Hi Anna, we have a rental firm that wants a self-driving pruning robot for vineyards. They'd hire it out in winter to small growers who can't find pruners, so it will be used by people who have never seen one, hosed down, and left in the plot between hires. Someone will lean on top of it, say with 150 N. They want 120 machines a year. Parts and assembly have to stay under €10,000.

It drives along the alley, finds the canes on one side and cuts them. Rows start at 1.4 m apart, so it must reach 0.7 m from the alley's middle, at any height from 0.5 to 0.75 m. Canes go up to 20 mm and take up to 900 N at the blade. The tool has to push other canes aside with 20 N. If it hooks a trellis wire while the machine rolls on, it mustn't pull harder than 300 N. The ground slopes up to 20% along the rows, and all wheels should still grip with a 25 mm clod or rut under one of them. We need 0.5 m/s, and it has to turn round on a 1.6 m headland. For their vans, keep it under 0.8 m wide over the wheels, 1.3 m long, 1.2 m high and 90 kg.

It must work 10 hours on a charge, refill overnight in 12, and not go flat if it stands in the plot for two weeks without mains. Electrics are IP65. I want an emergency stop within reach from either side, and a dead machine must still roll by hand. Blunt shears get swapped in the field in ten minutes, any set on any machine, with no fitting.

**Design reasoning**

**What the alley asks of the machine**

1. **Load cases.** I design for 80 kg, or 196 N a wheel. A 20% climb takes 154 N, plus about 77 N of rolling drag: 12 Nm a wheel at 0.2 m radius. A 900 N cut at the blade's tip, 60 mm from its pivot, takes 54 Nm.

**Keeping four wheels driving**

2. **Skid steering.** Front wheels steered by 40° on this 700 mm wheelbase would sweep a circle of about 3 m. Four separately driven wheels turn within about 1.3 m. With friction of 0.6, a wheel slips at 0.6 × 196 × 0.2 = 24 Nm, about the most that a turn can ask on firm ground. The motor gives 0.4 Nm; through 100:1, at 75% efficiency, that is 30 Nm, with 50 at peak. At 30 rpm the machine does 0.63 m/s.

3. **Sprung wheels.** A 25 mm clod under one wheel twists the stance by about 6 mm at each corner. On a rigid frame the tyres must take that. At 0.8 bar I estimate 50 N/mm, so 6 mm asks 300 N of a wheel that carries 196, and it lifts. Each wheel therefore hangs on two wishbones with a 19 N/mm spring. The damper's 5 mm of droop gives about 8 mm at the wheel.

4. **Hubs.** A sliding tyre pushes 118 N sideways at its foot: 118 × 200/18 = 1.3 kN on each of two 6005 bearings, plus at most 0.3 from the wheel's load, against a static rating above 6 kN. The reducer's shaft floats endwise in the stub axle, so the bearings alone locate the wheel.

5. **A narrow backbone.** The gearmotors end 90 mm from the middle and the wishbones' outer pivots lie at 228, so a 400 mm wide frame would leave the wishbones hardly any length. The frame is 160 mm wide, of 25 × 1.5 mm 304 tube, with the battery packs inside.

**Bringing the shears to the cane**

6. **Mast, sliding beam and tilt.** A jointed arm's shoulder would hold about 2.7 kg of wrist and shears at 0.7 m, 19 Nm before its own links, and each joint would need a costly precision reducer. Here the wheels place the tool along the row, a lift and a slide do the rest, and only the tilt needs such a reducer. That choice comes from the cost limit.

7. **Lift, 400 mm.** The moving arm weighs about 8 kg (80 N); the axis is rated at 200. A 16 × 5 ball screw needs 200 × 0.005/(2π × 0.9) = 0.18 Nm, so a 60 W servo drives it directly. A belt on a 32 mm pulley would need 3.2 Nm and a gearbox. Screw and rail run inside the mast, behind brushes. The slot for the arm weakens the mast in twist, so its extrusion has a second, closed cell.

8. **Reach, 350 mm.** A 40 W servo through 10:1 gives 1.9 Nm, or 120 N at the belt before losses. The belt runs inside a 60 × 30 × 3 beam, and two guide blocks carry the tool below it.

9. **Tilt, 45° each way.** 20 N at the tip, 0.226 m out, takes 4.5 Nm, and the shears' weight at most 1.6 (1.6 kg, centred within 0.1 m). The strain wave actuator is rated at 7.8. Its crossed roller bearing carries the shears without a second support.

10. **A weak link for snags.** The wheel motors can pull 600 N, 1,000 at peak, and on firm ground the tyres slip only at 470. The lower member therefore turns on a shoulder screw, held by a nylon M6 screw 45 mm away. At an assumed 60 MPa this shears at 20 mm² × 60 = 1.2 kN, or 54 Nm. At the hook that is 140 N with the shears 30° down and 205 N at 75° down, plus clamp friction. The member then swings 10°, and a sensor stops the wheels.

11. **Shears.** A ball screw pulls two links on a 30 mm lever. At the shut end the effective arm is 24.6 mm, so the rated 60 Nm needs 2.4 kN. Blade and hook are hardened 420; the frame is 7075. The open jaws leave close to 30 mm at mid-edge.

12. **Shears that swap.** Two dowels in two round holes would need near-perfect spacing. One dowel enters a round hole and the other a slot, which leaves ±0.49 mm. Four M5 screws and one plug free the tool.

**Power, water and stopping**

13. **Energy.** Two 25.6 V, 20 Ah packs hold 1,024 Wh; at a 90 W mean that is 11.4 hours if they drain evenly. Each pack feeds its own end, but the computer draws on whichever has the higher voltage, through a diode from each and a core of the cable between the boxes. In frost the packs are charged indoors: the machine needs a charging lead that forks to both, with a diode in each branch, which isn't in the model yet; their protection boards block charging below 0 °C. Two 30 W solar panels top up a parked machine, and cover the packs and boxes.

14. **Two sealed boxes.** Each holds a power board and the driver for its two wheels, which keeps motor cables short. Lids land on metal, so the gasket is always squeezed from 3 to 2 mm.

15. **Stops.** Two buttons share a two-channel circuit, and either channel drops the drives and sets the brakes. A wing on each wheel motor frees its brake by hand.

16. **Cables.** Two energy chains of 48 mm radius follow lift and reach. A free loop takes up the tilt.

**Making 120 a year**

- Chassis and wishbones: mostly sawn tube and laser-cut 304, TIG-welded in jigs. Posts and cross tubes have 3 mm vents. Nothing is cast or moulded to our drawing.
- All four corners use the same wishbones, uprights and hubs.
- Mast: our own 6061 extrusion, because a closed cell 8 mm wide can't be milled 0.7 m deep.
- Carriage, mast foot, hanger and shear frame: milled. Hubs: turned. Rims: spun.
- Blade and hook: laser-cut, hardened, ground.
- Shear shells and beam caps: printed PA12.
- Bought: drives, guides, screws, packs, panels, tyres, computer, cameras.

**Assembly and service**

1. Weld the chassis; fill the boxes, slide them in and hold them raised while their mounts are screwed in from below.
2. Hang wishbones and hubs.
3. Build the mast around screw and rail and bolt it to the deck.
4. Fit beam, wrist and shears, then cameras, panels and packs.
5. Lay cables; fit dampers, lids and wheels.

Packs slide out behind end plates held by three screws. The box lids come off with the wheels on.

**Check against the brief**

- Width over tyres 0.69 m, length 1.13 m, height 1.06 m: met. The beam stands 525 mm from the middle on the working side, so the whole machine takes 0.87 m.
- Mass: designed for 80 kg; the parts add up to about 86, still under the limit, but that leaves less than 4 for the edges asked for below; to be weighed with them.
- Reach 0.80 m with the shears level, at heights of 0.44 to 0.84 m: met. Steeply tilted shears reach less.
- 20 mm cane, 900 N: met at the tip, 54 of 60 Nm.
- 20 N push: met on all three axes: lift 100 of 200 N with the arm's weight, reach 20 of 100 N, tilt 6.1 of 7.8 Nm.
- 300 N snag limit: missed as drawn. The screw's sum stays below it, but nylon varies and has to be tested. The 67 mm of swing is shorter than the 82 mm it takes to stop downhill at 0.5 m/s, so the backing bar needs a longer slot and the lower member's top wall a wider hole round the same screw, or the machine a lower speed with the tool out; the stopping distance needs testing too.
- Speed and 20% slope: met, with 0.63 m/s for 0.5 and 12 of 30 Nm. Headland: met on firm ground without the edges asked for below; even 85 mm of them an end widens the turn to √(1.30² + 0.69²) = 1.47 m of the 1.6, so it has to be checked again with their final depth. In tilled soil the turn may draw on peak torque and has to be tested.
- 25 mm clod or rut: met on the level, 6 of 8 mm droop. On the full slope the uphill wheels already hang at least 3 mm lower (154 × 0.2/1.4 = 22 N, at 8 N/mm), so the droop runs out: the load they keep has to be worked out and tested, and the dampers given more droop if it's too little.
- 150 N lean: met on the panels; at an inner corner it puts 245 N on a stay's end, 151 MPa, within yield. Beam and mast to be tested.
- 10 hours: not shown yet. With the computer's 15 W on the front pack alone, that pack would carry (90 + 15)/2 = 52.5 W and last 9.8 hours; as both packs share the computer, each carries 90/2 = 45 W and lasts 512/45 = 11.4 hours. The front pack also feeds the shears, and lasts 10 hours without sun only if its mean load stays under 51 W; frost takes some capacity too. 10 hours with the shears cutting, and in frost, remain to be tested, once each pack's mean load and cold capacity are worked out. Recharge: 40 Ah at 4 A, 10 hours: met. LiFePO4 cells mustn't be charged below 0 °C, so in frost the packs are charged indoors. From −5 °C they first need about 40 minutes in a 15 °C room to reach 5 °C (5 kJ/K over an estimated 1.5 W/K, times ln 2), which makes 10.7 hours of the 12. Two weeks' standing: to be tested in winter light, and in frost, when the panels can't charge the packs; full ones then last only if the draw at rest, still to be worked out, is below 1,024/336 = 3 W.
- IP65: to be tested on boxes, packs and drives. Frame, mast and shears drain instead.
- Stops: met; the button on the mast can be reached from either side. The one between the panels is 600 mm high, as is usual. On a flat tab under the panels it would be 76 mm lower, so its tab is folded to rise between them.
- Rolling by hand and the ten-minute swap: to be tested. Any set on any machine: met, as two milled parts differ by about 0.2 mm, and the slot gives 0.49 and the screw holes 0.25.
- First-time users: nothing in the model keeps a hand out of the shears. A guard or a sensor that stops them must be added, and growers new to the machine must try it.
- €10,000: not costed; parts and assembly must be priced for 120 a year before release. Equal corners, plain stock and a single strain wave drive serve it.
- Weak spots: there is no contact bumper, and 600 N straight on the beam's end, which bypasses the nylon screw, would probably yield the ends of the mast's slot. Pressure-sensitive edges on both ends and on the beam must open both stop channels, and those on the ends must fold up for the van. Their depth has to be worked out from the downhill stopping distance: about 82 mm at 0.5 m/s (50 in an assumed 0.1 s before the brakes bite, 32 sliding at 0.6 friction), which, with the part of an edge that won't squash, overruns the 85 mm an end that the length limit leaves.

The model that follows doesn't have these edges yet. They protect people, so they hold up its release.

design.py (build123d, millimetres) builds the pieces and their assembly, and ends with product, the parts list, where each made piece names the folder of its shop programs. Its other words: bodies: what moves as one, the first standing still; joins: how the copies of a body hold; joints: a tree, each at 0 in the pose drawn; stops: copies that meet at the end of a range; loops: pins that close a linkage; couples: gears, screws, belts and cables; rolls: how it runs on the floor; springs: their two ends; order: each copy with the way it comes from, and how far; show: about six seconds of the product at work; along: threaded on before the wire is fixed; bends: pressed aside as the other moves; yearly: how many are made in a year; spec: the ratings, loads, sizes and flows of such a product; drives: what moves each axis; tools: tool points with their payload; harnesses: wires and cables with their ends, holds and runs, cut to length; tolerances: datums, sizes and fits that matter, by piece. Part 1 of 5:

FILE: design.py
"""Vineyard pruning robot: a sprung four-wheel-drive backbone under two solar panels, with a mast, a sliding arm and shears."""
from functools import cache
from math import acos, atan2, cos, degrees, dist, pi, radians, sin, tan

from build123d import *


# Stock sheet
FOIL, THIN, SHEET, MEDIUM, PLATE, HEAVY, THICK, SLAB = 0.91, 1.52, 1.9, 2.28, 3.04, 3.42, 4.76, 6.35
SHEET_BEND, SEAT_GRIP, DOWEL_SLIP, SHAFT_CHAMFER = 2, 0.02, 0.03, 0.4
PITCH = {3: 0.5, 4: 0.7, 5: 0.8, 6: 1, 8: 1.25}
THREAD_DEPTH = {3: 8, 4: 9, 5: 10, 6: 13, 8: 16}
CLEAR = {3: 3.4, 4: 4.5, 5: 5.5, 6: 6.6, 8: 9}
SIDES = (-1, 1)
X, Y, Z = Vector(1, 0, 0), Vector(0, 1, 0), Vector(0, 0, 1)

# Chassis
TUBE, TUBE_WALL, TUBE_R, VENT = 25, 1.5, 2.5, 3
POST_DRAIN = 7  # a post's vent lies just above the weld at its foot and drains it
FRAME_X, FRAME_END, TOWER_START, END_BAR = 80, 530, 180, 7.94
LOW_Z, MID_Z, TOP_Z = 142.5, 322.5, 517.5
RAIL_X, CROSS_LENGTH = FRAME_X - TUBE / 2, 2 * (FRAME_X - TUBE)
POST_YS = [e * y for e in SIDES for y in (TOWER_START + TUBE / 2, FRAME_END - TUBE / 2)]
STAY, STAY_WALL, STAY_R, STAY_LENGTH, STAY_YS, STAY_HOLE_X, RIVET_NUT, RIVET_SINK = 15, 1.5, 2.5, 550, (235, 345, 455), 265, 7, 9
LUG_OUT, LUG_OFFSET, LUG_R = 17, 10, 10
END_PLATE_W, END_PLATE_ZS = 190, (120, 544)
END_TOP_SCREW, TOP_WASHER, END_LOW_SCREWS = (0, 494), (8.4, 16, 1.6), [(s * 84, 162) for s in SIDES]
DEVICE_HOLE = 22.5  # IEC 60947-5-1 panel hole
FRONT_CAMERA, FRONT_LAMP, FRONT_INLET, NOSE_TAB_ZS = (0, 455), (28, 415), (-28, 415), (397, 473)
NOSE_WINDOWS = {FRONT_CAMERA: 31, FRONT_LAMP: 35, FRONT_INLET: 35}
TAB_Y, TAB_ZS = 148, (386, 426)
SIDE_STOP, SIDE_STOP_W, SIDE_STOP_BEND, SIDE_STOP_RISE = (220, -115, 576), 44, 5, 76  # it faces up between the panels, on the side away from the shears
MAST_STOP, MAST_STOP_W, MAST_STOP_HOLES = (30, 50, 1030), 34, (18, 32)  # it faces up beside the mast's head

# Solar panels
PANEL_W, PANEL_START, PANEL_SIDE, PANEL_TIP, LAMINATE = 570, 165, 495, 565, 3
PANEL_Z = TOP_Z + TUBE / 2 + STAY
PANEL_HOLES = [(s * STAY_HOLE_X, y) for y in STAY_YS for s in SIDES]
JUNCTION, JUNCTION_SIZE = (115, 305), (40, 44, 28)

# Battery packs
PACK_W, PACK_LENGTH, PACK_H, PACK_START, PACK_HANDLE, PACK_SOCKET, PACK_SOCKET_Z = 98, 320, 148, 184.5, 28, 4, 60
TRAY_W, TRAY_H, TRAY_Z, PACK_PAD, PACK_CUSHION = 103, 25, LOW_Z + TUBE / 2, 8, (16, 20)

# Wheels and suspension; pivots are (x, z) at a right-hand corner
WHEELBASE, TYRE_R, TYRE_W, KNOBS = 700, 200, 104, 40
UPRIGHT_X, UPRIGHT_PIVOT, UPRIGHT_SPAN, UPRIGHT_EAR, UPRIGHT_BEND = 248, 20, 60, 11, 4.5
LOWER_IN, UPPER_IN = (FRAME_X + LUG_OUT, LOW_Z), (FRAME_X + LUG_OUT, MID_Z - LUG_OFFSET)  # the lower eye stays under the motor's cap when the wheel hangs
LOWER_OUT, UPPER_OUT = [(UPRIGHT_X - UPRIGHT_PIVOT, TYRE_R + s * UPRIGHT_SPAN) for s in SIDES]
LEG_D, LEG_WALL, LEG_Y = 16, 1.5, 30
EYE_D, EYE_BORE, EYE_LENGTH, BUSH_FLANGE = 20, 14, 86, 1
PIN_D, PIN_LENGTH = 11.95, 88.4
PIN_FORK = PIN_LENGTH + 0.4  # lugs are welded, and uprights gauged, on a mandrel of this length; the screws draw them onto the pin
GUSSET_AT, DAMPER_EYE, DAMPER_FORK = 92, 16, 16.4
DAMPER_TOP = (RAIL_X + LUG_OFFSET, TOP_Z - TUBE / 2 - LUG_OUT)
DAMPER_BUMP, DAMPER_DROOP, SPRING_SEAT = 20, 5, 37
SPRING_D, SPRING_WIRE, SPRING_COILS, SPRING_FITTED, SPRING_FREE = 38, 5, 9, 135, 145

# Hub, measured outward from the reducer's face
REDUCER_PILOT, REDUCER_SHAFT, REDUCER_KEY, SHAFT_FLOAT = 50, 14, 5, 1.5  # the keyed shaft floats in the axle, which only the hub's bearings locate
REDUCER_HOLES = [(a * 27, b * 27) for a in SIDES for b in SIDES]
REDUCER_BACK, MOTOR_BACK, BRAKE_BACK, MOTOR_D = -80, -122, -146, 58
HOUSING_SPIGOT, HOUSING_FLANGE, HOUSING_D, HOUSING_END = 58, 92, 62, 46.5
HUB_BEARING, HUB_BEARING_ZS, HUB_FLOAT = (25, 47, 12), (9, 27), 0.1
HUB_SPACER = (25.2, 30, HUB_BEARING_ZS[1] - HUB_BEARING_ZS[0] - HUB_BEARING[2])  # it backs the outboard inner ring while the axle is pressed in
AXLE_START, AXLE_FACE, AXLE_END, AXLE_FLANGE, AXLE_PILOT, AXLE_RECESS, SEAL_D = 5.5, 55.7, 61, 76, 30, 20, 32
CLIP_GROOVE, CLIP_WIDTH, KEYWAY_TO = 23.9, 1.3, 9.3
STUDS, STUD_CIRCLE, RIM_BOLT_CIRCLE = 5, 58, 160
RIM_SEAT_R, RIM_LIP_R, RIM_DEPTHS = 101, 116, (54, 22)  # ETRTO 3.00 x 8 divided rim
RIM_T, RIM_HOLE, BEAD_R, WHEEL_WASHER = PLATE, AXLE_PILOT + 0.2, RIM_SEAT_R - 0.3, 2
VALVE_Z, VALVE_HOLE = 20, 11.5  # for the tube's TR13 stem
RIM_BAND = (2 * RIM_SEAT_R, 2 * RIM_SEAT_R + 3, 23)  # it keeps the tube out of the groove between the halves

# Mast; its parts are drawn about the ball screw's axis
MAST, MAST_R, MAST_X, MAST_Y, MAST_TOP = 60, 1, 32, -72, 1050
MAST_BACK, MAST_WALL, SLOT_WALL, RAIL_WALL, BORE_R, MAST_CELL = 40, 3, 4, 5, 14, (-11, 29, -37, -29, 3)  # the closed cell carries the twist past the slot
SCREW_OFFSET, SPIGOT_PLAY = 9, 0.6
BORE_XS, BORE_Y = (SCREW_OFFSET - MAST / 2 + MAST_WALL, SCREW_OFFSET + MAST / 2 - RAIL_WALL), MAST / 2 - SLOT_WALL
DECK_Z = MID_Z + TUBE / 2 + HEAVY
FOOT, FOOT_FLANGE, FOOT_H, FOOT_BORE, FOOT_BORE_DEPTH, FOOT_NECK, FOOT_KEYHOLE, FOOT_KEYHOLE_Z = 124, 14, 59, 30, 40, 24, 8, 26
MOTOR_SEAT, MOTOR_SEAT_DEPTH, LEAD_IN = 38.15, 3, 0.5
FOOT_DRAIN = (0, 0, 72, 8)  # it leads from the coupling's pocket past the motor's flange
FOOT_BOLTS = [(a * 42, b * 50) for a in SIDES for b in SIDES]
SCREW_X = MAST_X - SCREW_OFFSET
NEMA_PILOT, NEMA_HOLES = 38.1, [(a * 47.14 / 2, b * 47.14 / 2) for a in SIDES for b in SIDES]  # NEMA 23
FOOT_SCREW_XS, FOOT_SCREW_YS, FOOT_SCREW_ZS = (-11, 15), (-6.5, 6.5), (24, 44)
CAP_HOLES, CAP_WASHER, CAP_FLOAT, RAIL_FLOAT = [(33, 24), (33, -34), (-15, -34)], (4.3, 12, 1.6), 1, 0.5
COVER_HOLES, COVER_SINK, COVER_BORE = [(x, s * y) for x, y in ((-12, 20), (22, 16)) for s in SIDES], 6.8, 18.5
CAP_TOP, CAP_SPIGOT, CAP_RELIEF, CAP_RELIEF_DEPTH, CAP_SEAT_DEPTH, BUFFER = 6, 36, 21, 12, 9, 6
BUFFER_PAD, BUFFER_Y = (-8, 14, -5, 5, 2), 19
COUPLING_Z, COUPLING_SCREWS = 5, [(3.5, 5), (4.5, 21)]
FIXED_BEARING, FREE_BEARING, SPACER = (12, 28, 8), (10, 26, 8), (12.1, 16.5, 4)
SEAL_COLLAR, V_RING_H, V_RING_GRIP = (*SPACER[:2], 8), 4.5, 0.35  # for a V-ring VA 16
LIFT_RANGE, LIFT_LEAD = (-20, 380), 5
CARRIAGE_Z = DECK_Z + FOOT_H + PLATE + BUFFER - LIFT_RANGE[0]
NUT_SEAT, NUT_DEPTH, NUT_THREAD, TONGUE_THREAD, HEAD_BORE, HEAD_DEPTH = 28.1, 33, 12, 14, 8, 6
NUT_FLANGE, NUT_D, NUT_HOLES = 10, 28, [(a * 9.5, b * 16.5) for a in SIDES for b in SIDES]
CARRIAGE_H = MAST_TOP - CAP_SPIGOT - BUFFER - LIFT_RANGE[1] - NUT_FLANGE - 5 - CARRIAGE_Z
CARRIAGE_FRONT, CARRIAGE_BACK, CARRIAGE_HEAD, CARRIAGE_NECK, CARRIAGE_W, SCREW_WAY = -17, 10, 18, 148, 50, 19
LIFT_BLOCK_ZS, TONGUE_X, TONGUE_W, TONGUE_H, TONGUE_T = (28.5, 116.5), -3.5, 25, 68, 9.53
TONGUE_SCREWS = [(s * 6.5, z) for s in SIDES for z in (6.5, 24.5, 50.5)]
DOWEL, DOWEL_LENGTH, TONGUE_DOWELS = 6, 26, [(0, 34), (0, 60.5)]
TONGUE_SLOT = (7, 6.04)  # the upper dowel's slot in tongue and shelf
SLOT_W, SLOT_ZS, BRUSH_W, BRUSH_T = 27, (394, 885), 17, 1.5
LIFT_RAIL_Z, LIFT_RAIL, HOME_SWITCH_Z, LIFT_MOTOR_LENGTH = 402, 560, 412, 125

# Size 15 low profile guide
RAIL_W, RAIL_H, RAIL_PITCH, GUIDE_H, BLOCK_W, BLOCK_LENGTH = 15, 12.5, 60, 24, 34, 57
BLOCK_HOLES, BLOCK_THREAD, RAIL_THREAD = [(a * 13, b * 13) for a in SIDES for b in SIDES], 6, 7

# Arm; its parts are drawn from the beam's underside
BEAM_Z, BEAM_W, BEAM_H, BEAM_WALL, BEAM_R, BEAM_XS = 500, 60, 30, 3, 1, (-520, 76)
CATCH_INSET, CATCH_HOLE, CATCH_H = 12, 5, 0.7
SHELF, SHELF_WALL, SHELF_LENGTH = 80, 8, 76
SHELF_Y = MAST_Y + CARRIAGE_W / 2 + TONGUE_T
DRIVE_X, BELT_CENTRES, PULLEY_D, BELT_T, BELT_W, BELT_Z, DRIVE_PILOT = 45, 540, 30.7, 2.15, 9, 10.5, 38  # HTD 5M, 20 teeth
IDLER_X = DRIVE_X - BELT_CENTRES
IDLER_SLOT, DRIVE_SEAT = (IDLER_X, 0, 12, CLEAR[5]), DRIVE_PILOT + 0.05
DRIVE_HOLES = [(a * 21, b * 20) for a in SIDES for b in SIDES]
SHELF_HOLES = [(8, s * 20) for s in SIDES]
BEAM_BOLTS = SHELF_HOLES + [(DRIVE_X + x, y) for x, y in DRIVE_HOLES]
REACH_RANGE, SLIDE_X, REACH_RAIL_X, REACH_RAIL = (-230, 120), -301, -246, 470
BUMPER_D = 12
BUMPERS = [(SLIDE_X - travel + s * (BLOCK_LENGTH + BUMPER_D / 2), -14) for travel, s in zip(REACH_RANGE, (1, -1))]
HANGER_W, HANGER_H, HANGER_FLANGE, HANGER_WEB, FINGER_XS = 35, 42, 11, (17, 94), [s * BLOCK_LENGTH / 2 for s in SIDES]
SWIVEL_X, LIMIT_X, BREAKAWAY_X, SWIVEL_RANGE = 25, -1, -20, 10  # the lower member's pivot, its stop and its nylon screw
SHOULDER, SHOULDER_SINK, SPRING_STACK_D = (8, 16), 6, 16  # ISO 7379 and DIN 2093
MAGNET, MAGNET_D, SWIVEL_SWITCH = (-37, -10), 5, (-29, 6.5 - HANGER_H)
FINGER_LEG, FINGER_BEND = 20, 3.1
CLAMP_ZS, CLAMP_T, WINDOW, WINDOW_SCREWS = (7.5, 22.5), 4, (60, 22), (-36, 36)
IDLER_SLIDE = (-15, 9, -9, 9)
FINGER_SLOT = (SLIDE_X - sum(REACH_RANGE) / 2, 19, REACH_RANGE[1] - REACH_RANGE[0] + 40, 7)
REACH_SWITCH = (-30, 24)
MEMBER, MEMBER_WALL, MEMBER_XS, MEMBER_KEYHOLES = 30, 2, (-419, -256), {SWIVEL_X: 18, LIMIT_X: 18, BREAKAWAY_X: 12}
MEMBER_Z = BEAM_Z - GUIDE_H - HANGER_H - MEMBER / 2
ARM_CAMERA, ARM_CAMERA_DIP, BRACKET_REACH, BRACKET_BEND, BRACKET_HOLES = (-505, 0), 40, 22, 2.3, (15, 28)

# Energy chains
CHAIN_R, CHAIN_W, CHAIN_T, CHAIN_END, CHAIN_EAR = 48, 24, 14, 26, 17
CHAIN_HOLES, CHAIN_LANES = [(x, CHAIN_EAR) for x in (4, 12)], ((7.3, 3.3), (1.6, 6), (-5.4, 6))
LIFT_CHAIN_X, LIFT_CHAIN_Z, LIFT_CHAIN_LEG = 40, 424, 194
LIFT_CHAIN_Y = SHELF_Y + SHELF + THICK + CHAIN_T / 2
ANCHOR_BAR, ANCHOR_CENTRE, ANCHOR_LENGTH = 20, (8, 20), TOWER_START - LIFT_CHAIN_Y - 2 * CHAIN_R - CHAIN_T / 2
REACH_CHAIN_XS, REACH_CHAIN_Y, REACH_CHAIN_LEG = (16, -268), 80, 64
REACH_CHAIN_Z, FOOT_HOLES = CHAIN_T / 2 - SHELF_WALL, [(x, 36) for x in (6, 20)]
CHAIN_PLATE_XS, CLIP_XS, CLIP_Z, CLIP_H, TIE_MOUNT_H = (56, 70), (-20, -130, -240, -410), 23, 3, 4

# Wrist: a size 14 strain wave actuator, measured from its back
TILT_X, TILT_Z, TOOL_DIP, TILT_RANGE, TILT_D = -456, 428, 30, (-45, 45), 70
TILT_CASE, TILT_FACE, TILT_SPIGOT, TILT_FLANGE, TILT_PILOT, TILT_SOCKETS, TILT_INPUT = 62, 65, 20, 50, 20, [(37, 20, z) for z in (12, 45)], (37, 29, 28.5)
CHEEK_SCREWS, TILT_SCREWS, TILT_DOWEL, LOCATOR, LOCATOR_DEPTH = (56, 6), (38, 6, 30), (19, 0), 5, 8
CHEEK_T, CHEEK_BOLTS, INSERT, INSERT_LENGTH = 9.53, [(x, MEMBER_Z - TILT_Z) for x in (47, 72, 97)], 25, 70

# Shears; x runs from the tilt axis to the tip, y from the blade's pivot to the spindle, and z = 0 is the middle of the blade
TOOL_RISE, CARRIER_T, CARRIER_R, CARRIER_TOP, CARRIER_SINK = 28, 7.94, 28, 25, 9
BULKHEAD_XS, BULKHEAD_W, FRAME_FLOOR, FRAME_SIDE, FRAME_WAIST = (66, 79.9), 31, -16, 12, 12.5
RIB_END, APRON, APRON_TOP = 100, (108, 39), -12.4
SPINE_YS, SPINE_TOP, SPINE_END, GUIDE_XS, GUIDE_YS, GUIDE_PLAY = (-16, 4), 8, 111, (103, 143), (11, 18), 0.05
CARRIER_HOLES, CARRIER_DOWELS = [[(x, z) for x in xs for z in (-10, 2)] for xs in ((78, 102), (90,))]
DOWEL_SLOT, DOWEL_SLOT_BAND = (6, 5.05), 0.02  # the upper dowel's slot in the carrier, and what its width may stray each way
SPINDLE_LEAD, SPINDLE_LENGTH, SPINDLE_PILOT, SPINDLE_GATE, SPINDLE_WAY, SPINDLE_SCREWS = 4, 75.5, 16, 11, 10.6, (26, 4, 45)
GEARHEAD, SHEAR_MOTOR, MOTOR_OUTLET = 50, 60, (-19, -4, -96)
SHEAR_NUT, NUT_NOSE, NOSE_THREAD, NOSE_BORE = (19.5, 24), (18, 7), 8.5, 10.5  # M18 x 1
COLLAR_XS, CROSSHEAD_NOSE, CROSSHEAD_EAR = (-22, -9), 7, 5
PIVOT, BLADE_T, BLADE_LENGTH, BLADE_SHUT, BLADE_SWING, OVERRUN, BEVEL = (166, 0), 3.2, 60, 15, 55, 1, 20
PIVOT_D, PIVOT_HEAD, PIVOT_SHOULDER, PIVOT_END, PIVOT_RELIEF, PIVOT_WASHER = 14, (18, 3), 6.2, 19.5, (6.6, 1.5), (8.4, 24, 2)
BLADE_BORE, BUSH_BORE, BUSH_COLLAR, LINK_PIN_D = 17, 14.07, (23, 5), 10
GREASE_Z, GREASE_GROOVE, GREASE_WAY, NIPPLE_THREAD = 3, (13, 1.5), 2.5, 7
EDGE_CENTRE, EDGE_HEEL, EDGE_SWEEP, BLADE_PLAY = (35, -50), 105, 55, 0.04  # the pivot nut sets the play
EDGE_R = dist(EDGE_CENTRE, (BLADE_LENGTH, 0))
THROAT_R, NAPE_R, JAW_BLEND = 7, 2, 20  # inside corners of the hardened jaws
LEVER, LEVER_R, LINK, LINK_W, LINK_BORE, TRUNNION, LINK_GAP, CLIP_D = 30, 9.5, 26, 16, 10, 8, 16.4, 6
SPINDLE_Y = LEVER  # the links pull straight at mid-stroke, and else toward the guide
CROSSHEAD_HALF = SPINDLE_Y - GUIDE_YS[1] - GUIDE_PLAY
HOOK_HOLES, HOOK_SEAT, HOOK_TANG, STOP_AT, STOP_D = [(-35, 0), (-46, 0)], -1.5 * BLADE_T, 20, 22, 8
SHEAR_DRIVER, SHEAR_SWITCH = (4, 58, -12, 9), (94, 9)
FRAME_SCREWS, DRIVER_SCREWS, FRAME_THREAD = [(90, 0), (105, 0)], [(16, 0), (44, 0)], 7
SHELL_WALL, SHELL_R, SHELL_BOSS, SHELL_SEAM, GROMMET_Y, GROMMET_HOLE, DRAINS = 2, 8, 6, 0.3, -5, 9, [(0, 30), (184, 26)]
SHELL_ROWS = [(x, SPINE_YS[0] + 0.5, *rest) for x, *rest in ((-49, 48, -24, 18), (-7, 50, -32, 22), (35, 50, -29, 23), (75, 50, -24, 22), (115, 47, -21, 21), (155, 45, -21, 20), (195, 43, -21, 20))]  # the nose is blunt over the links

# Electronics boxes
BOX_Y, BOX_Z, BOX_LENGTH, BOX_H, BOX_BACK, BOX_FRONT, BOX_RIM, BOX_RIM_T = 352, 405, 260, 136, -70, 42, 16, 12.7
GASKET, GASKET_FITTED, GASKET_W, LID_THREAD, LID_SWING = 3, 2, 6, 9, 8
LID_HOLES = [(y, s * 62) for y in (-123, -41, 41, 123) for s in SIDES]
MOUNT_H, MOUNT_XS, MOUNT_YS, BOX_RAISE = 15, (-38, 30), (-100, 100), 6.5
GLAND_THREAD, GLAND_XS, GLAND_ZS = 16, (-30, 0, 30), (361, 391, 421, 451)
REAR_PORTS = {"left wheel": (0, 0), "pack": (1, 0), "right wheel": (2, 0), "lift": (0, 1), "link": (1, 1), "key": (2, 1), "side stop": (2, 2), "rear panel": (0, 3), "mast stop": (1, 3), "front panel": (2, 3)}
FRONT_PORTS = {"left wheel": (0, 0), "pack": (1, 0), "right wheel": (2, 0), "side lamp": (0, 1), "link": (1, 1), "computer": (1, 2), "reach": (0, 3), "tool": (1, 3)}
NOSE_PORTS = {"lamp": (0, 0), "inlet": (2, 0)}
GLAND_SEALS = {"Power gland": (8, "left wheel, right wheel, link"), "Pack gland": (9.8, "pack"), "Axis gland": (6, "lift, reach, tool, computer, rear panel, front panel"),
               "Signal gland": (4.8, "key, side stop, mast stop, lamp, side lamp, inlet")}
BOARD, BOARD_Y, BOARD_LIFT = (116, 102, 1.6), -38, 8
BOARD_HOLES = [(a * 53, b * 46) for a in SIDES for b in SIDES] + [(0, 0)]
MODULE, MODULE_Y, MODULE_Z, MODULE_EAR = (66, 54), 68, 28, 39
DRIVER_H, CHARGER_H, SOCKET_H = 26, 20, 10
DRIVER_SOCKETS = {"supply": (-18, 0, 18), "left wheel": (14, -13, 22.2), "right wheel": (14, 13, 22.2)}
CHARGER_SOCKETS = {"output": (-18, 0, 6), "rear panel": (14, -13, 6), "front panel": (14, 13, 6)}
COMPUTER, COMPUTER_Y, COMPUTER_HOLES, STRAP_W = (135, 110, 50), 12, (-37.5, 37.5), 20  # VESA 75
COMPUTER_PORTS, PORT_Z, PORT_H = {"arm camera": 42, "antenna": 28, "radio": 14, "camera": 0, "side camera": -14, "supply": -36}, 32, 6
ANTENNA = (-5, 138)


# ---- Drawing aids

def on(origin, normal, across=None):
    """The place whose z is the normal."""
    return Location(Plane(origin=origin, x_dir=across, z_dir=normal))


def polar(r, angle, centre=(0, 0)):
    return centre[0] + r * cos(radians(angle)), centre[1] + r * sin(radians(angle))


def circle_of(d, count, start=0):
    return [polar(d / 2, start + k * 360 / count) for k in range(count)]


def rail_holes(length):
    count = round(length / RAIL_PITCH)
    return [(k - (count - 1) / 2) * RAIL_PITCH for k in range(count)]


def tangent(point, centre, r, side):
    """Where a line from the point touches the circle."""
    return polar(r, degrees(atan2(point[1] - centre[1], point[0] - centre[0]) + side * acos(r / dist(point, centre))), centre)


def outline(*corners):
    """A flat shape through corners (x, y), or (x, y, r) where they are rounded."""
    with BuildSketch() as shape:
        Polygon(*[c[:2] for c in corners], align=None)
        for x, y, r in (c for c in corners if len(c) == 3):
            fillet(shape.vertices().sort_by_distance((x, y, 0))[0], r)
    return shape.sketch


def oblong(x0, x1, y0, y1, r=0):
    return outline(*[(x, y, r) if r else (x, y) for x, y in ((x0, y0), (x1, y0), (x1, y1), (x0, y1))])


def slot(x, y, length, width, angle=0):
    with BuildSketch() as shape, Locations((x, y)):
        SlotOverall(length, width, rotation=angle)
    return shape.sketch


def prism(shape, start, end, plane=Plane.XY, mode=Mode.ADD):
    extrude(plane.offset(start) * shape, end - start, dir=plane.z_dir, mode=mode)


def turned(*profile, mode=Mode.ADD):
    """Revolves corners (r, z) about z."""
    revolve(Plane.XZ * outline(*profile), Axis.Z, mode=mode)


def block(x0, x1, y0, y1, z0, z1, r=0, mode=Mode.ADD):
    prism(oblong(x0, x1, y0, y1, r), z0, z1, mode=mode)


def boss(points, way, d, length, mode=Mode.ADD):
    with Locations(*[on(p, way) for p in points]):
        Cylinder(d / 2, length, align=(Align.CENTER, Align.CENTER, Align.MIN), mode=mode)


def barrel(d, z0, z1, mode=Mode.ADD):
    boss([(0, 0, z0)], Z, d, z1 - z0, mode)


def drill(points, way, d, depth):
    boss(points, way, d, depth, Mode.SUBTRACT)


def pierce(spots, d):
    with Locations(*spots):
        Hole(d / 2)


def tap(points, way, d, depth=None):
    """A blind thread, drilled two pitches deeper."""
    depth = depth or THREAD_DEPTH[d]
    drill(points, way, d, depth)
    drill(points, way, round(d - PITCH[d] + 0.01, 1), depth + 2 * PITCH[d])


def level(spots, z):
    return [(x, y, z) for x, y in spots]


def hexagon(flats):
    return outline(*circle_of(flats / cos(pi / 6), 6))


# ---- Standard parts

@cache
def make_screw(standard, d, length):
    with BuildPart() as screw:
        shank = [(0, -length), (0.4 * d, -length), (d / 2, 0.1 * d - length)]
        key = {3: 2, 4: 2.5, 5: 3, 6: 4, 8: 5}[d]
        if standard == "ISO4762":
            r, top, key = {3: 5.5, 4: 7, 5: 8.5, 6: 10, 8: 13}[d] / 2, d, {3: 2.5, 4: 3, 5: 4, 6: 5, 8: 6}[d]
            turned(*shank, (d / 2, 0), (r, 0), (r, 0.9 * d), (0.9 * r, d), (0, d))
        elif standard == "ISO7380":
            r, top = {3: 5.7, 4: 7.6, 5: 9.5, 6: 10.5, 8: 14}[d] / 2, 0.55 * d
            turned(*shank, (d / 2, 0), (r, 0), (r, 0.45 * top, 0.4 * top), (0.5 * r, top), (0, top))
        elif standard == "ISO4017":
            top, key = 0.66 * d, 0
            turned(*shank, (d / 2, 0), (0, 0))
            prism(hexagon({6: 10, 8: 13}[d]), 0, top)
        elif standard == "ISO10642":
            top = 0
            turned(*shank, (d / 2, -0.62 * d), (1.12 * d, 0), (0, 0))
        else:
            top, key = 0, d / 2
            turned(*shank, (d / 2, 0), (0, 0))
        if key:
            prism(hexagon(key), top - 0.4 * d, top, mode=Mode.SUBTRACT)
    return screw.part


@cache
def make_shoulder_screw():
    (d, length), neck = SHOULDER, 11
    with BuildPart() as screw:
        turned((0, -length - neck), (2.4, -length - neck), (3, 0.6 - length - neck), (3, -length), (d / 2 - 0.015, -length), (d / 2 - 0.015, 0), (6.5, 0), (6.5, 5), (6, 5.5), (0, 5.5))
        prism(hexagon(4), 2.2, 5.5, mode=Mode.SUBTRACT)
    return screw.part


@cache
def make_nut(d, flats, high, collar=0):
    with BuildPart() as nut:
        prism(hexagon(flats), 0, high)
        if collar:
            turned((0, high), (0.47 * flats, high), (0.4 * flats, collar), (0, collar))
        pierce([(0, 0)], d)
    return nut.part


def make_lock_nut(d):
    return make_nut(d, *{4: (7, 3.2, 5), 5: (8, 4.7, 6.2), 6: (10, 5.2, 7), 8: (13, 6.8, 9.2)}[d])


@cache
def make_ring(bore, outside, high):
    with BuildPart() as ring:
        barrel(outside, 0, high)
        pierce([(0, 0)], bore)
    return ring.part


def make_inner_ring(bore, outside, width):
    return make_ring(bore, bore + 0.32 * (outside - bore), width)


def make_outer_ring(bore, outside, width):
    return make_ring(bore + 0.32 * (outside - bore) + 0.1, outside, width)


@cache
def make_clip(groove, outside, thick, mouth):
    with BuildPart() as clip:
        add(make_ring(groove, outside, thick))
        block(0, outside, -mouth / 2, mouth / 2, 0, thick, mode=Mode.SUBTRACT)
    return clip.part


@cache
def make_clinch_nut():
    with BuildPart() as nut:
        turned((2.5, -0.9), (3.2, -0.9), (3.2, 0), (4, 0), (4, 2.2), (3.2, 2.2), (3.2, 10), (0, 10), (0, 7), (2.5, 7))
    return nut.part


@cache
def make_standoff():
    with BuildPart() as standoff:
        barrel(4.2, 0, BOARD_LIFT)
        drill([(0, 0, BOARD_LIFT)], -Z, 3, 5.5)
    return standoff.part


@cache
def make_dowel(d=DOWEL, length=DOWEL_LENGTH):
    with BuildPart() as dowel:
        barrel(d, 0, length)
        chamfer(dowel.edges().filter_by(GeomType.CIRCLE), 0.6)
    return dowel.part


def make_hard_dowel(d, length):
    return make_dowel(d + 0.012, length)  # ISO 8734, m6


@cache
def make_blanking_plug(hole, deep):
    r = hole / 2
    with BuildPart() as plug:
        turned((r - 1.5, -deep), (r - 0.5, -deep), (r + 0.3, -0.75 * deep), (r + 0.3, 0), (r + 3, 0), (r + 2, 2), (0, 2), (0, 0), (r - 1.5, 0))
    return plug.part


@cache
def make_rivet_nut():
    """Drawn as set."""
    r = RIVET_NUT / 2
    with BuildPart() as nut:
        turned((2.5, -9), (r, -9), (r, -STAY_WALL - 1.5), (4.5, -STAY_WALL - 1), (4.5, -STAY_WALL), (r, -STAY_WALL), (r, r - RIVET_SINK / 2), (RIVET_SINK / 2, 0), (2.5, 0))
    return nut.part


@cache
def make_stud():
    with BuildPart() as stud:
        barrel(4, 0, 10)
    return stud.part


@cache
def make_gland(kind):
    """Drawn with its seal closed on the cable."""
    r = GLAND_SEALS[kind][0] / 2
    with BuildPart() as gland:
        turned((5.2, -8), (8, -8), (8, 5.5), (10.6, 5.5), (10.6, 21, 5), (7.6, 25), (r, 25), (r, 8), (5.2, 6))
        add(make_nut(12, 19, 3.5))
    return gland.part


# ---- Chassis: TIG-welded stainless tube

@cache
def square_tube(length, size=TUBE, wall=TUBE_WALL, r=TUBE_R, vent_z=None):
    with BuildPart() as tube:
        with BuildSketch():
            RectangleRounded(size, size, r)
            RectangleRounded(size - 2 * wall, size - 2 * wall, r - wall, mode=Mode.SUBTRACT)
        extrude(amount=length / 2, both=True)
        if vent_z is not None:
            drill([(size / 2, 0, vent_z)], -X, VENT, wall)
    return tube.part


def make_longeron():
    return square_tube(2 * FRAME_END)


def make_top_rail():
    return square_tube(FRAME_END - TOWER_START)


def drained_post(length):
    return square_tube(length, vent_z=POST_DRAIN - length / 2)


def make_lower_post():
    return drained_post(MID_Z - LOW_Z - TUBE)


def make_upper_post():
    return drained_post(TOP_Z - MID_Z - TUBE)


def make_cross_tube():
    return square_tube(CROSS_LENGTH, vent_z=0)


@cache
def make_panel_stay():
    with BuildPart() as stay:
        add(square_tube(STAY_LENGTH, STAY, STAY_WALL, STAY_R))
        with Locations(*[on((STAY / 2, 0, s * STAY_HOLE_X), X) for s in SIDES]):
            CounterSinkHole(RIVET_NUT / 2, RIVET_SINK / 2, STAY_WALL, 90)
    return stay.part


@cache
def make_lug(aside=LUG_OFFSET):
    eye, low, high = (LUG_OUT, aside), (0, -TUBE / 2), (0, TUBE / 2)
    with BuildPart() as lug:
        with BuildSketch():
            Polygon(low, tangent(low, eye, LUG_R, 1), tangent(high, eye, LUG_R, -1), high, align=None)
            with Locations(eye):
                Circle(LUG_R)
        extrude(amount=HEAVY / 2, both=True)
        pierce([eye], 8.3)
    return lug.part


def make_straight_lug():
    return make_lug(0)


@cache
def make_lower_end_bar():
    x, z = END_PLATE_W / 2 - 2, LOW_Z - TUBE / 2 + 2
    with BuildPart() as bar:
        half = [(x, z, 3), (x, z + 40, 3), (CROSS_LENGTH / 2, z + 40, 3), (CROSS_LENGTH / 2, z + 20, 3)]
        prism(outline(*half, *[(-a, b, r) for a, b, r in half[::-1]]), 0, END_BAR)
        pierce(END_LOW_SCREWS, 6)
    return bar.part


@cache
def make_upper_end_bar():
    z = END_TOP_SCREW[1]
    with BuildPart() as bar:
        half = [(14, z - 14, 6), (FRAME_X - 2, TOP_Z - 10, 3), (FRAME_X - 2, TOP_Z + 10, 3)]
        prism(outline(*half, *[(-a, b, r) for a, b, r in half[::-1]]), 0, END_BAR)
        pierce([END_TOP_SCREW], 8)
    return bar.part


@cache
def make_box_strap():
    with BuildPart() as strap:
        block(-CROSS_LENGTH / 2, CROSS_LENGTH / 2, -10, 10, 0, HEAVY)
        pierce([(x, 0) for x in MOUNT_XS], CLEAR[5])
    return strap.part


def make_deck():
    with BuildPart() as deck:
        block(-RAIL_X, RAIL_X, -FOOT / 2, FOOT / 2, 0, HEAVY, 3)
        block(SCREW_X - 31, SCREW_X + 31, -31, 31, 0, HEAVY, 3, Mode.SUBTRACT)
        pierce(FOOT_BOLTS, CLEAR[8])
    return deck.part


def side_tab(zs):
    half = (zs[-1] - zs[0]) / 2
    with BuildPart() as tab:
        block(-22, TOWER_START + 12 - TAB_Y, -half - 20, half + 20, 0, HEAVY, 5)
        pierce([(0, z - zs[0] - half) for z in zs], DEVICE_HOLE)
    return tab.part


def make_side_tab():
    return side_tab(TAB_ZS)


def make_key_tab():
    return side_tab(TAB_ZS[:1])


def button_bracket(reach, leg, width, t, r):
    """A folded L with a round nose about the button's hole."""
    with BuildPart() as bracket:
        prism(angle_section(reach, leg, t, r), -width / 2, width / 2, Plane.XZ)
        boss([(reach, 0, 0)], Z, width, t)
        pierce([(reach, 0)], DEVICE_HOLE)
    return bracket.part


def stop_tab_reach():
    return SIDE_STOP[1] + STAY_YS[0] - STAY / 2


def make_stop_tab():
    """It passes under a panel's edge, and rises between the panels to bring the button to 600."""
    reach, rise, half, t, r = stop_tab_reach(), SIDE_STOP_RISE, SIDE_STOP_W / 2, THICK, SIDE_STOP_BEND
    x, leg = STAY_YS[0] - STAY / 2 - PANEL_START + 6, PANEL_Z - SIDE_STOP[2] + rise
    with BuildPart() as tab:
        prism(outline((0, leg), (0, 0, r + t), (x + t, 0, r + t), (x + t, rise, r), (reach, rise), (reach, rise + t), (x, rise + t, r + t), (x, t, r), (t, t, r), (t, leg)), -half, half, Plane.XZ)
        boss([(reach, 0, rise)], Z, SIDE_STOP_W, t)
        drill([(reach, 0, rise)], Z, DEVICE_HOLE, t)
    return tab.part


def make_stop_bracket():
    with BuildPart() as bracket:
        add(button_bracket(MAST_STOP[1], MAST_STOP_HOLES[1] + 8, MAST_STOP_W, HEAVY, UPRIGHT_BEND))
        drill([(0, 0, z) for z in MAST_STOP_HOLES], X, CLEAR[5], HEAVY)
    return bracket.part


@cache
def make_computer_strap():
    half = (MID_Z - LOW_Z - TUBE) / 2
    with BuildPart() as strap:
        block(-STRAP_W / 2, STRAP_W / 2, -half, half, 0, HEAVY)
        pierce([(0, z) for z in COMPUTER_HOLES], CLEAR[4])
    return strap.part


def make_nose_tab():
    (low, high), x = NOSE_TAB_ZS, RAIL_X
    with BuildPart() as tab:
        half = [(x, low, 3), (x, low + 36, 3), (16, high, 10)]
        prism(outline(*half, *[(-a, b, r) for a, b, r in half[::-1]]), 0, HEAVY)
        pierce(NOSE_WINDOWS, DEVICE_HOLE)
    return tab.part


def make_anchor_block():
    with BuildPart() as anchor:
        with BuildSketch(), Locations(ANCHOR_CENTRE):
            Rectangle(ANCHOR_BAR, ANCHOR_BAR)
        extrude(amount=-ANCHOR_LENGTH)
        tap(level(CHAIN_HOLES, 0), -Z, 3)
    return anchor.part


def channel(width, height, t, r):
    """The section of a folded U that stands on y = 0."""
    w = width / 2
    return outline((-w, height), (-w, 0, r + t), (w, 0, r + t), (w, height), (w - t, height), (w - t, t, r), (t - w, t, r), (t - w, height))


def angle_section(a, b, t, r):
    """The section of a folded L with its outer corner at the origin."""
    return outline((0, 0, r + t), (a, 0), (a, t), (t, t, r), (t, b), (0, b))


@cache
def make_tray():
    with BuildPart() as tray:
        prism(channel(TRAY_W, TRAY_H, THIN, SHEET_BEND), 10, FRAME_END - PACK_START, Plane.YZ)
        prism(angle_section(10, TRAY_H, THIN, SHEET_BEND), -35, 35, Plane.XZ)
        for x in (95, 250):
            prism(slot(x, 0, 120, 55), 0, THIN, mode=Mode.SUBTRACT)
    return tray.part


def make_rear_plate():
    with BuildPart() as plate:
        block(-END_PLATE_W / 2, END_PLATE_W / 2, *END_PLATE_ZS, 0, PLATE, 4)
        pierce([END_TOP_SCREW], CLEAR[8])
        pierce(END_LOW_SCREWS, CLEAR[6])
    return plate.part


def make_front_plate():
    with BuildPart() as plate:
        add(make_rear_plate())
        for place, d in NOSE_WINDOWS.items():
            pierce([place], d)
    return plate.part


@cache
def make_pack_pad():
    with BuildPart() as pad:
        block(-40, 40, -20, 20, 0, PACK_PAD, 4)
    return pad.part


@cache
def make_pack_cushion():
    """Soft EPDM sponge, ASTM D1056 2A1; the pack runs up its ramp and squeezes it by 2."""
    high, wide = PACK_CUSHION
    with BuildPart() as cushion:
        prism(outline((-10, 0), (10, 0), (10, high - 5, 2), (3, high, 4), (-3, high, 4), (-10, high - 5, 2)), -wide / 2, wide / 2)
    return cushion.part


@cache
def make_battery_pack():
    with BuildPart() as pack:
        prism(oblong(-PACK_W / 2, PACK_W / 2, 0, PACK_H, 6), 0, PACK_LENGTH, Plane.YZ)
        fillet(pack.edges().filter_by(Plane.YZ), 3)
        block(PACK_LENGTH - 10, PACK_LENGTH + PACK_HANDLE, -46, 46, PACK_H / 2 - 10, PACK_H / 2 + 10, 8)
        block(PACK_LENGTH, PACK_LENGTH + PACK_HANDLE - 8, -38, 38, 0, PACK_H, 3, Mode.SUBTRACT)
        boss([(0, 0, PACK_SOCKET_Z)], -X, 30, PACK_SOCKET)  # M23 socket
        drill([(-PACK_SOCKET, 0, PACK_SOCKET_Z)], X, 20, 1)
    return pack.part


@cache
def make_panel_backing():
    w, (x, y), (a, b, _) = PANEL_W / 2, JUNCTION, JUNCTION_SIZE
    with BuildPart() as backing:
        with BuildSketch() as shape:
            with BuildLine():
                Polyline((-w, PANEL_SIDE), (-w, PANEL_START), (w, PANEL_START), (w, PANEL_SIDE))
                ThreePointArc((w, PANEL_SIDE), (0, PANEL_TIP), (-w, PANEL_SIDE))
            make_face()
            fillet(shape.vertices(), 4)
        extrude(amount=MEDIUM)
        block(x - a / 2 - 2, x + a / 2 + 2, y - b / 2 - 2, y + b / 2 + 2, 0, MEDIUM, 4, Mode.SUBTRACT)
        pierce(PANEL_HOLES, CLEAR[6])
    return backing.part


@cache
def make_solar_panel():
    (x, y), (a, b, deep) = JUNCTION, JUNCTION_SIZE
    with BuildPart() as panel:
        block(7 - PANEL_W / 2, PANEL_W / 2 - 7, PANEL_START + 7, PANEL_SIDE - 25, 0, LAMINATE, 4)
        with BuildSketch(Plane.XY.offset(LAMINATE)), Locations((0, (PANEL_START + PANEL_SIDE) / 2 - 9)), GridLocations(64, 71, 8, 4):
            Rectangle(62, 69)
        extrude(amount=0.3)
        block(x - a / 2, x + a / 2, y - b / 2, y + b / 2, -deep, 0, 4)
        pierce(PANEL_HOLES, 6)
    return panel.part


# ---- Suspension

def wishbone_leg(length):
    with BuildPart() as leg:
        boss([(0, 0, 0)], X, LEG_D, length)
        drill([(0, 0, 0)], X, LEG_D - 2 * LEG_WALL, length)
        pierce([(0, 0), (length, 0)], EYE_D)
    return leg.part


@cache
def make_lower_wishbone_tube():
    return wishbone_leg(dist(LOWER_IN, LOWER_OUT))


@cache
def make_upper_wishbone_tube():
    return wishbone_leg(dist(UPPER_IN, UPPER_OUT))


@cache
def make_wishbone_eye():
    with BuildPart() as eye:
        barrel(EYE_D, -EYE_LENGTH / 2, EYE_LENGTH / 2)
        pierce([(0, 0)], EYE_BORE)
        chamfer(eye.edges().filter_by(GeomType.CIRCLE), SHAFT_CHAMFER)
    return eye.part


@cache
def make_gusset():
    with BuildPart() as gusset:
        block(-25, 25, LEG_D / 2 - LEG_Y, LEG_Y - LEG_D / 2, -HEAVY / 2, HEAVY / 2, 2)
    return gusset.part


@cache
def make_bush():
    with BuildPart() as bush:
        turned((6, -14), (EYE_BORE / 2 - 0.4, -14), (EYE_BORE / 2, -13), (EYE_BORE / 2, 0), (10, 0), (10, BUSH_FLANGE), (6, BUSH_FLANGE))
    return bush.part


@cache
def make_pivot_pin():
    with BuildPart() as pin:
        barrel(PIN_D, -PIN_LENGTH / 2, PIN_LENGTH / 2)
        chamfer(pin.edges().filter_by(GeomType.CIRCLE), SHAFT_CHAMFER)
        for s in SIDES:
            tap([(0, 0, s * PIN_LENGTH / 2)], Z * -s, 8)
    return pin.part


@cache
def make_upright():
    half, reach = UPRIGHT_SPAN + UPRIGHT_EAR, HEAVY + UPRIGHT_PIVOT + UPRIGHT_EAR
    with BuildPart() as upright:
        prism(channel(PIN_FORK + 2 * HEAVY, reach, HEAVY, UPRIGHT_BEND), -half, half, Plane.YZ)
        ear = [(half, 0), (half, reach, 10), (half - 24, reach, 10), (half - 40, 20, 10)]
        prism(outline(*ear, *[(-c[0], *c[1:]) for c in ear[::-1]]), -PIN_LENGTH, PIN_LENGTH, Plane.XZ, Mode.INTERSECT)
        pierce([(0, 0)], HOUSING_SPIGOT + 0.3)
        pierce(REDUCER_HOLES, CLEAR[6])
        drill([(s * UPRIGHT_SPAN, -PIN_LENGTH, HEAVY + UPRIGHT_PIVOT) for s in SIDES], Y, 8.4, 2 * PIN_LENGTH)
    return upright.part


@cache
def make_damper_body(length):
    collar = SPRING_SEAT + SPRING_FITTED
    with BuildPart() as damper:
        turned((4, 90), (11, 90), (11, collar - 8), (13, collar - 6), (13, collar), (19, collar), (19, collar + 5), (11, collar + 5), (11, length - 20), (6, length - 14), (6, length), (0, length),
               (0, 115 + DAMPER_BUMP), (9, 115 + DAMPER_BUMP), (9, 105 - DAMPER_DROOP), (4, 105 - DAMPER_DROOP))
        boss([(0, -DAMPER_EYE / 2, length)], Y, 20, DAMPER_EYE)
        drill([(0, -DAMPER_EYE / 2, length)], Y, 8.1, DAMPER_EYE)
    return damper.part


@cache
def make_damper_rod():
    with BuildPart() as rod:
        turned((0, 0), (6, 0), (6, SPRING_SEAT - 14), (12, SPRING_SEAT - 7), (12, SPRING_SEAT - 4), (6, SPRING_SEAT - 4), (6, SPRING_SEAT), (13, SPRING_SEAT),
               (13, SPRING_SEAT + 5), (3.97, SPRING_SEAT + 5), (3.97, 105), (8.97, 105), (8.97, 115), (0, 115))
        boss([(0, -DAMPER_EYE / 2, 0)], Y, 20, DAMPER_EYE)
        drill([(0, -DAMPER_EYE / 2, 0)], Y, 8.1, DAMPER_EYE)
    return rod.part


def make_coil_spring():
    return make_ring(SPRING_D - 2 * SPRING_WIRE, SPRING_D, SPRING_FITTED)


# ---- Wheel drive

@cache
def make_wheel_reducer():
    with BuildPart() as reducer:
        turned((4.1, REDUCER_BACK), (30, REDUCER_BACK), (31, REDUCER_BACK + 1), (31, 0), (REDUCER_PILOT / 2 - 0.02, 0), (REDUCER_PILOT / 2 - 0.02, 3),
               (8.5, 3), (8.5, -25), (25, -25), (25, REDUCER_BACK + 8), (4.1, REDUCER_BACK + 8))
        block(-34, 34, -34, 34, -8, 0, 6)
        barrel(17, -8, 0, Mode.SUBTRACT)
        pierce(REDUCER_HOLES, CLEAR[6])
    return reducer.part


@cache
def make_reducer_output():
    with BuildPart() as output:
        turned((0, REDUCER_BACK + 20), (4.5, REDUCER_BACK + 20), (4.5, REDUCER_BACK + 8.1), (24, REDUCER_BACK + 8.1), (24, -25.1), (8.47, -25.1), (8.47, AXLE_START - SHAFT_FLOAT),
               (REDUCER_SHAFT / 2 - 0.02, AXLE_START - SHAFT_FLOAT), (REDUCER_SHAFT / 2 - 0.02, 40), (6, 41), (0, 41))
        prism(slot(0, 23, 32, REDUCER_KEY - 0.02, 90), 4, 9, Plane.YZ)  # DIN 6885 key, 5 x 5 x 32
    return output.part


@cache
def make_wheel_stator():
    with BuildPart() as stator:
        barrel(MOTOR_D, MOTOR_BACK, REDUCER_BACK)
        barrel(37, MOTOR_BACK + 4, REDUCER_BACK - 4, Mode.SUBTRACT)
        pierce([(0, 0)], 8.06)
    return stator.part


@cache
def make_wheel_rotor():
    with BuildPart() as rotor:
        barrel(8, BRAKE_BACK + 9, REDUCER_BACK + 19)
        barrel(36, MOTOR_BACK + 4.1, REDUCER_BACK - 4.1)
        barrel(42, MOTOR_BACK - 6, MOTOR_BACK - 2)  # brake disc
    return rotor.part


@cache
def make_wheel_brake():
    with BuildPart() as brake:
        turned((0, BRAKE_BACK), (MOTOR_D / 2 - 1, BRAKE_BACK, 5), (MOTOR_D / 2 - 1, MOTOR_BACK), (22, MOTOR_BACK), (22, MOTOR_BACK - 6.3), (5, MOTOR_BACK - 6.3),
               (5, BRAKE_BACK + 8), (0, BRAKE_BACK + 8))
        boss([(0, 24, BRAKE_BACK + 13)], Y, 17, 10)
        barrel(14, BRAKE_BACK - 3, BRAKE_BACK)
        prism(slot(0, 0, 30, 5), BRAKE_BACK - 12, BRAKE_BACK - 3)  # a quarter turn of this wing frees the brake
    return brake.part

def housing_profile():
    """Outside from the spigot to the nose, and the bore back again: the outboard seat is N7, and the inboard ring slides in H7."""
    start, shoulder = HEAVY - 3, HUB_BEARING_ZS[0] + HUB_BEARING[2] + HUB_FLOAT
    seat, slip = [(HUB_BEARING[1] + s * SEAT_GRIP) / 2 for s in SIDES]
    spigot, flange, nose, pilot = HOUSING_SPIGOT / 2, HOUSING_FLANGE / 2, HOUSING_D / 2, REDUCER_PILOT / 2
    outside = [(spigot - 0.5, start), (spigot, start + 0.5), (spigot, HEAVY), (flange - 0.5, HEAVY), (flange, HEAVY + 0.5), (flange, 15), (flange - 0.5, 15.5),
               (nose + 2, 15.5), (nose, 17.5), (nose, HOUSING_END - 1), (nose - 1, HOUSING_END)]
    bore = [(seat + 0.5, HOUSING_END), (seat, HOUSING_END - 1), (seat, HUB_BEARING_ZS[1]), (seat - 3, HUB_BEARING_ZS[1]), (seat - 3, shoulder), (slip, shoulder),
            (slip, 5), (slip + 0.5, 4.5), (pilot, 4.5), (pilot, start + 0.5), (pilot + 0.5, start)]
    return outside, bore


@cache
def make_hub_housing():
    outside, bore = housing_profile()
    with BuildPart() as housing:
        turned(*outside, *bore)
        pierce(REDUCER_HOLES, 6)
    return housing.part


def make_hub_spacer():
    return make_ring(*HUB_SPACER)


def axle_profile():
    """Outside from the inner end to the wheel pilot; the bearing seat is k5."""
    seat, shoulder, flange = HUB_BEARING[0] / 2 + 0.005, HUB_BEARING_ZS[1] + HUB_BEARING[2], AXLE_FLANGE / 2
    return [(seat - 0.5, AXLE_START), (seat, AXLE_START + 0.8), (seat, shoulder), (SEAL_D / 2 - 0.4, shoulder), (SEAL_D / 2, shoulder + 1), (SEAL_D / 2, AXLE_FACE - 8),
            (flange - 0.5, AXLE_FACE - 8), (flange, AXLE_FACE - 7.5), (flange, AXLE_FACE - 0.5), (flange - 0.5, AXLE_FACE), (AXLE_PILOT / 2, AXLE_FACE),
            (AXLE_PILOT / 2, AXLE_END - 0.7), (AXLE_PILOT / 2 - 0.7, AXLE_END)]


@cache
def make_stub_axle():
    with BuildPart() as axle:
        turned((0, AXLE_START), *axle_profile(), (0, AXLE_END))
        pierce([(0, 0)], REDUCER_SHAFT)
        barrel(AXLE_RECESS, AXLE_END - AXLE_RECESS, AXLE_END, Mode.SUBTRACT)
        with Locations((0, 0, HUB_BEARING_ZS[0] - CLIP_WIDTH)):
            add(make_ring(CLIP_GROOVE, 30, CLIP_WIDTH), mode=Mode.SUBTRACT)  # DIN 471 groove
        block(0, KEYWAY_TO, -REDUCER_KEY / 2, REDUCER_KEY / 2, AXLE_START, AXLE_END, mode=Mode.SUBTRACT)  # DIN 6885 keyway
        pierce(circle_of(STUD_CIRCLE, STUDS), 8)
    return axle.part


def rim_line(depth):
    """The inside of a rim half, from the centre hole to the lip."""
    r = RIM_SEAT_R - RIM_T
    with BuildLine() as line:
        FilletPolyline((RIM_HOLE / 2, RIM_T), (r, RIM_T), (r, depth + RIM_T), (RIM_LIP_R - 4, depth + RIM_T + 2), (RIM_LIP_R - 1, depth + RIM_T + 7), radius=5)
    return line.wire()


def rim_window(k):
    turn = (k + 0.5) * 360 / STUDS
    return outline(*[(*polar(r, turn + a), 7) for r, a in ((48, -20), (86, -24), (86, 24), (48, 20))])


def rim_half(depth):
    with BuildPart() as rim:
        with BuildSketch(Plane.XZ):
            with BuildLine():
                add(rim_line(depth))
                offset(amount=RIM_T, side=Side.RIGHT)
            make_face()
        revolve(axis=Axis.Z)
        for k in range(STUDS):
            prism(rim_window(k), 0, RIM_T, mode=Mode.SUBTRACT)
        pierce(circle_of(STUD_CIRCLE, STUDS), CLEAR[8])
        pierce(circle_of(RIM_BOLT_CIRCLE, STUDS), CLEAR[6])
    return rim.part


@cache
def make_inner_rim():
    with BuildPart() as rim:
        add(rim_half(RIM_DEPTHS[0]))
        drill([(-RIM_SEAT_R - 1, 0, VALVE_Z)], X, VALVE_HOLE, 6)
    return rim.part


@cache
def make_outer_rim():
    return rim_half(RIM_DEPTHS[1])


@cache
def make_valve():
    with BuildPart() as valve:
        turned((0, -3), (7.5, -3), (7.5, 0), (VALVE_HOLE / 2, 0), (VALVE_HOLE / 2, 6), (3.8, 16), (3.8, 20), (4.8, 20), (4.8, 29), (0, 29))
    return valve.part


@cache
def make_tyre():
    bead, side, crown = sum(RIM_DEPTHS) / 2, TYRE_W / 2, TYRE_R - 7
    rows = [([(190, -8), (TYRE_R, -7), (TYRE_R, 7), (190, 8)], 0)]
    for s in SIDES:
        rows += [([(190, s * 13), (199, s * 14), (195.5, s * 28), (186, s * 28)], 0.5), ([(185, s * 33), (193, s * 34), (185, s * 48), (173, s * 51), (173, s * 44.5), (181, s * 40)], 0)]
    with BuildPart() as tyre:
        with BuildSketch(Plane.XZ):
            with BuildLine():
                for s in SIDES:
                    Polyline((112, s * 31), (BEAD_R, s * 28), (BEAD_R, s * (bead - 5)), (RIM_SEAT_R + 3, s * (bead + 0.6)), (111, s * (bead + 1.6)))
                    ThreePointArc((111, s * (bead + 1.6)), (150, s * side), (182, s * 43))
                    ThreePointArc((112, s * 31), (150, s * (side - 4)), (178, s * 40))
                ThreePointArc((182, -43), (crown, 0), (182, 43))
                ThreePointArc((178, -40), (crown - 5, 0), (178, 40))
            make_face()
        revolve(axis=Axis.Z)
        knobs = [(extrude(Plane.XZ * outline(*row), 10, both=True, mode=Mode.PRIVATE), phase) for row, phase in rows]
        add([knob.rotate(Axis.Z, (k + phase) * 360 / KNOBS) for knob, phase in knobs for k in range(KNOBS)])
    return tyre.part


# ---- Mast and lift
# Screws draw the foot's spigot against the face that the rail lies on. The rail shifts in its holes, and its screws are tightened
# as the carriage passes them. With the carriage at the top, the cap settles on the screw's bearing, and is then clamped.

def bore_corners():
    (left, right), y = BORE_XS, BORE_Y
    return (left, -y, 0.8), (right, -y, BORE_R), (right, y, BORE_R), (left, y, 0.8)


def spigot_shape(play=SPIGOT_PLAY, datum=0):
    """The mast's bore, less some play at the plain walls and less at those of the rail and the slot."""
    left, right, near, far = BORE_XS[0] + play, BORE_XS[1] - datum, play - BORE_Y, BORE_Y - datum
    return outline((left, near, 3), (right, near, BORE_R + 1), (right, far, BORE_R + 1), (left, far, 3))


def loose_shape():
    return spigot_shape(CAP_FLOAT, CAP_FLOAT)


def mast_shape():
    return oblong(SCREW_OFFSET - MAST / 2, SCREW_OFFSET + MAST / 2, -MAST_BACK, MAST / 2, MAST_R)
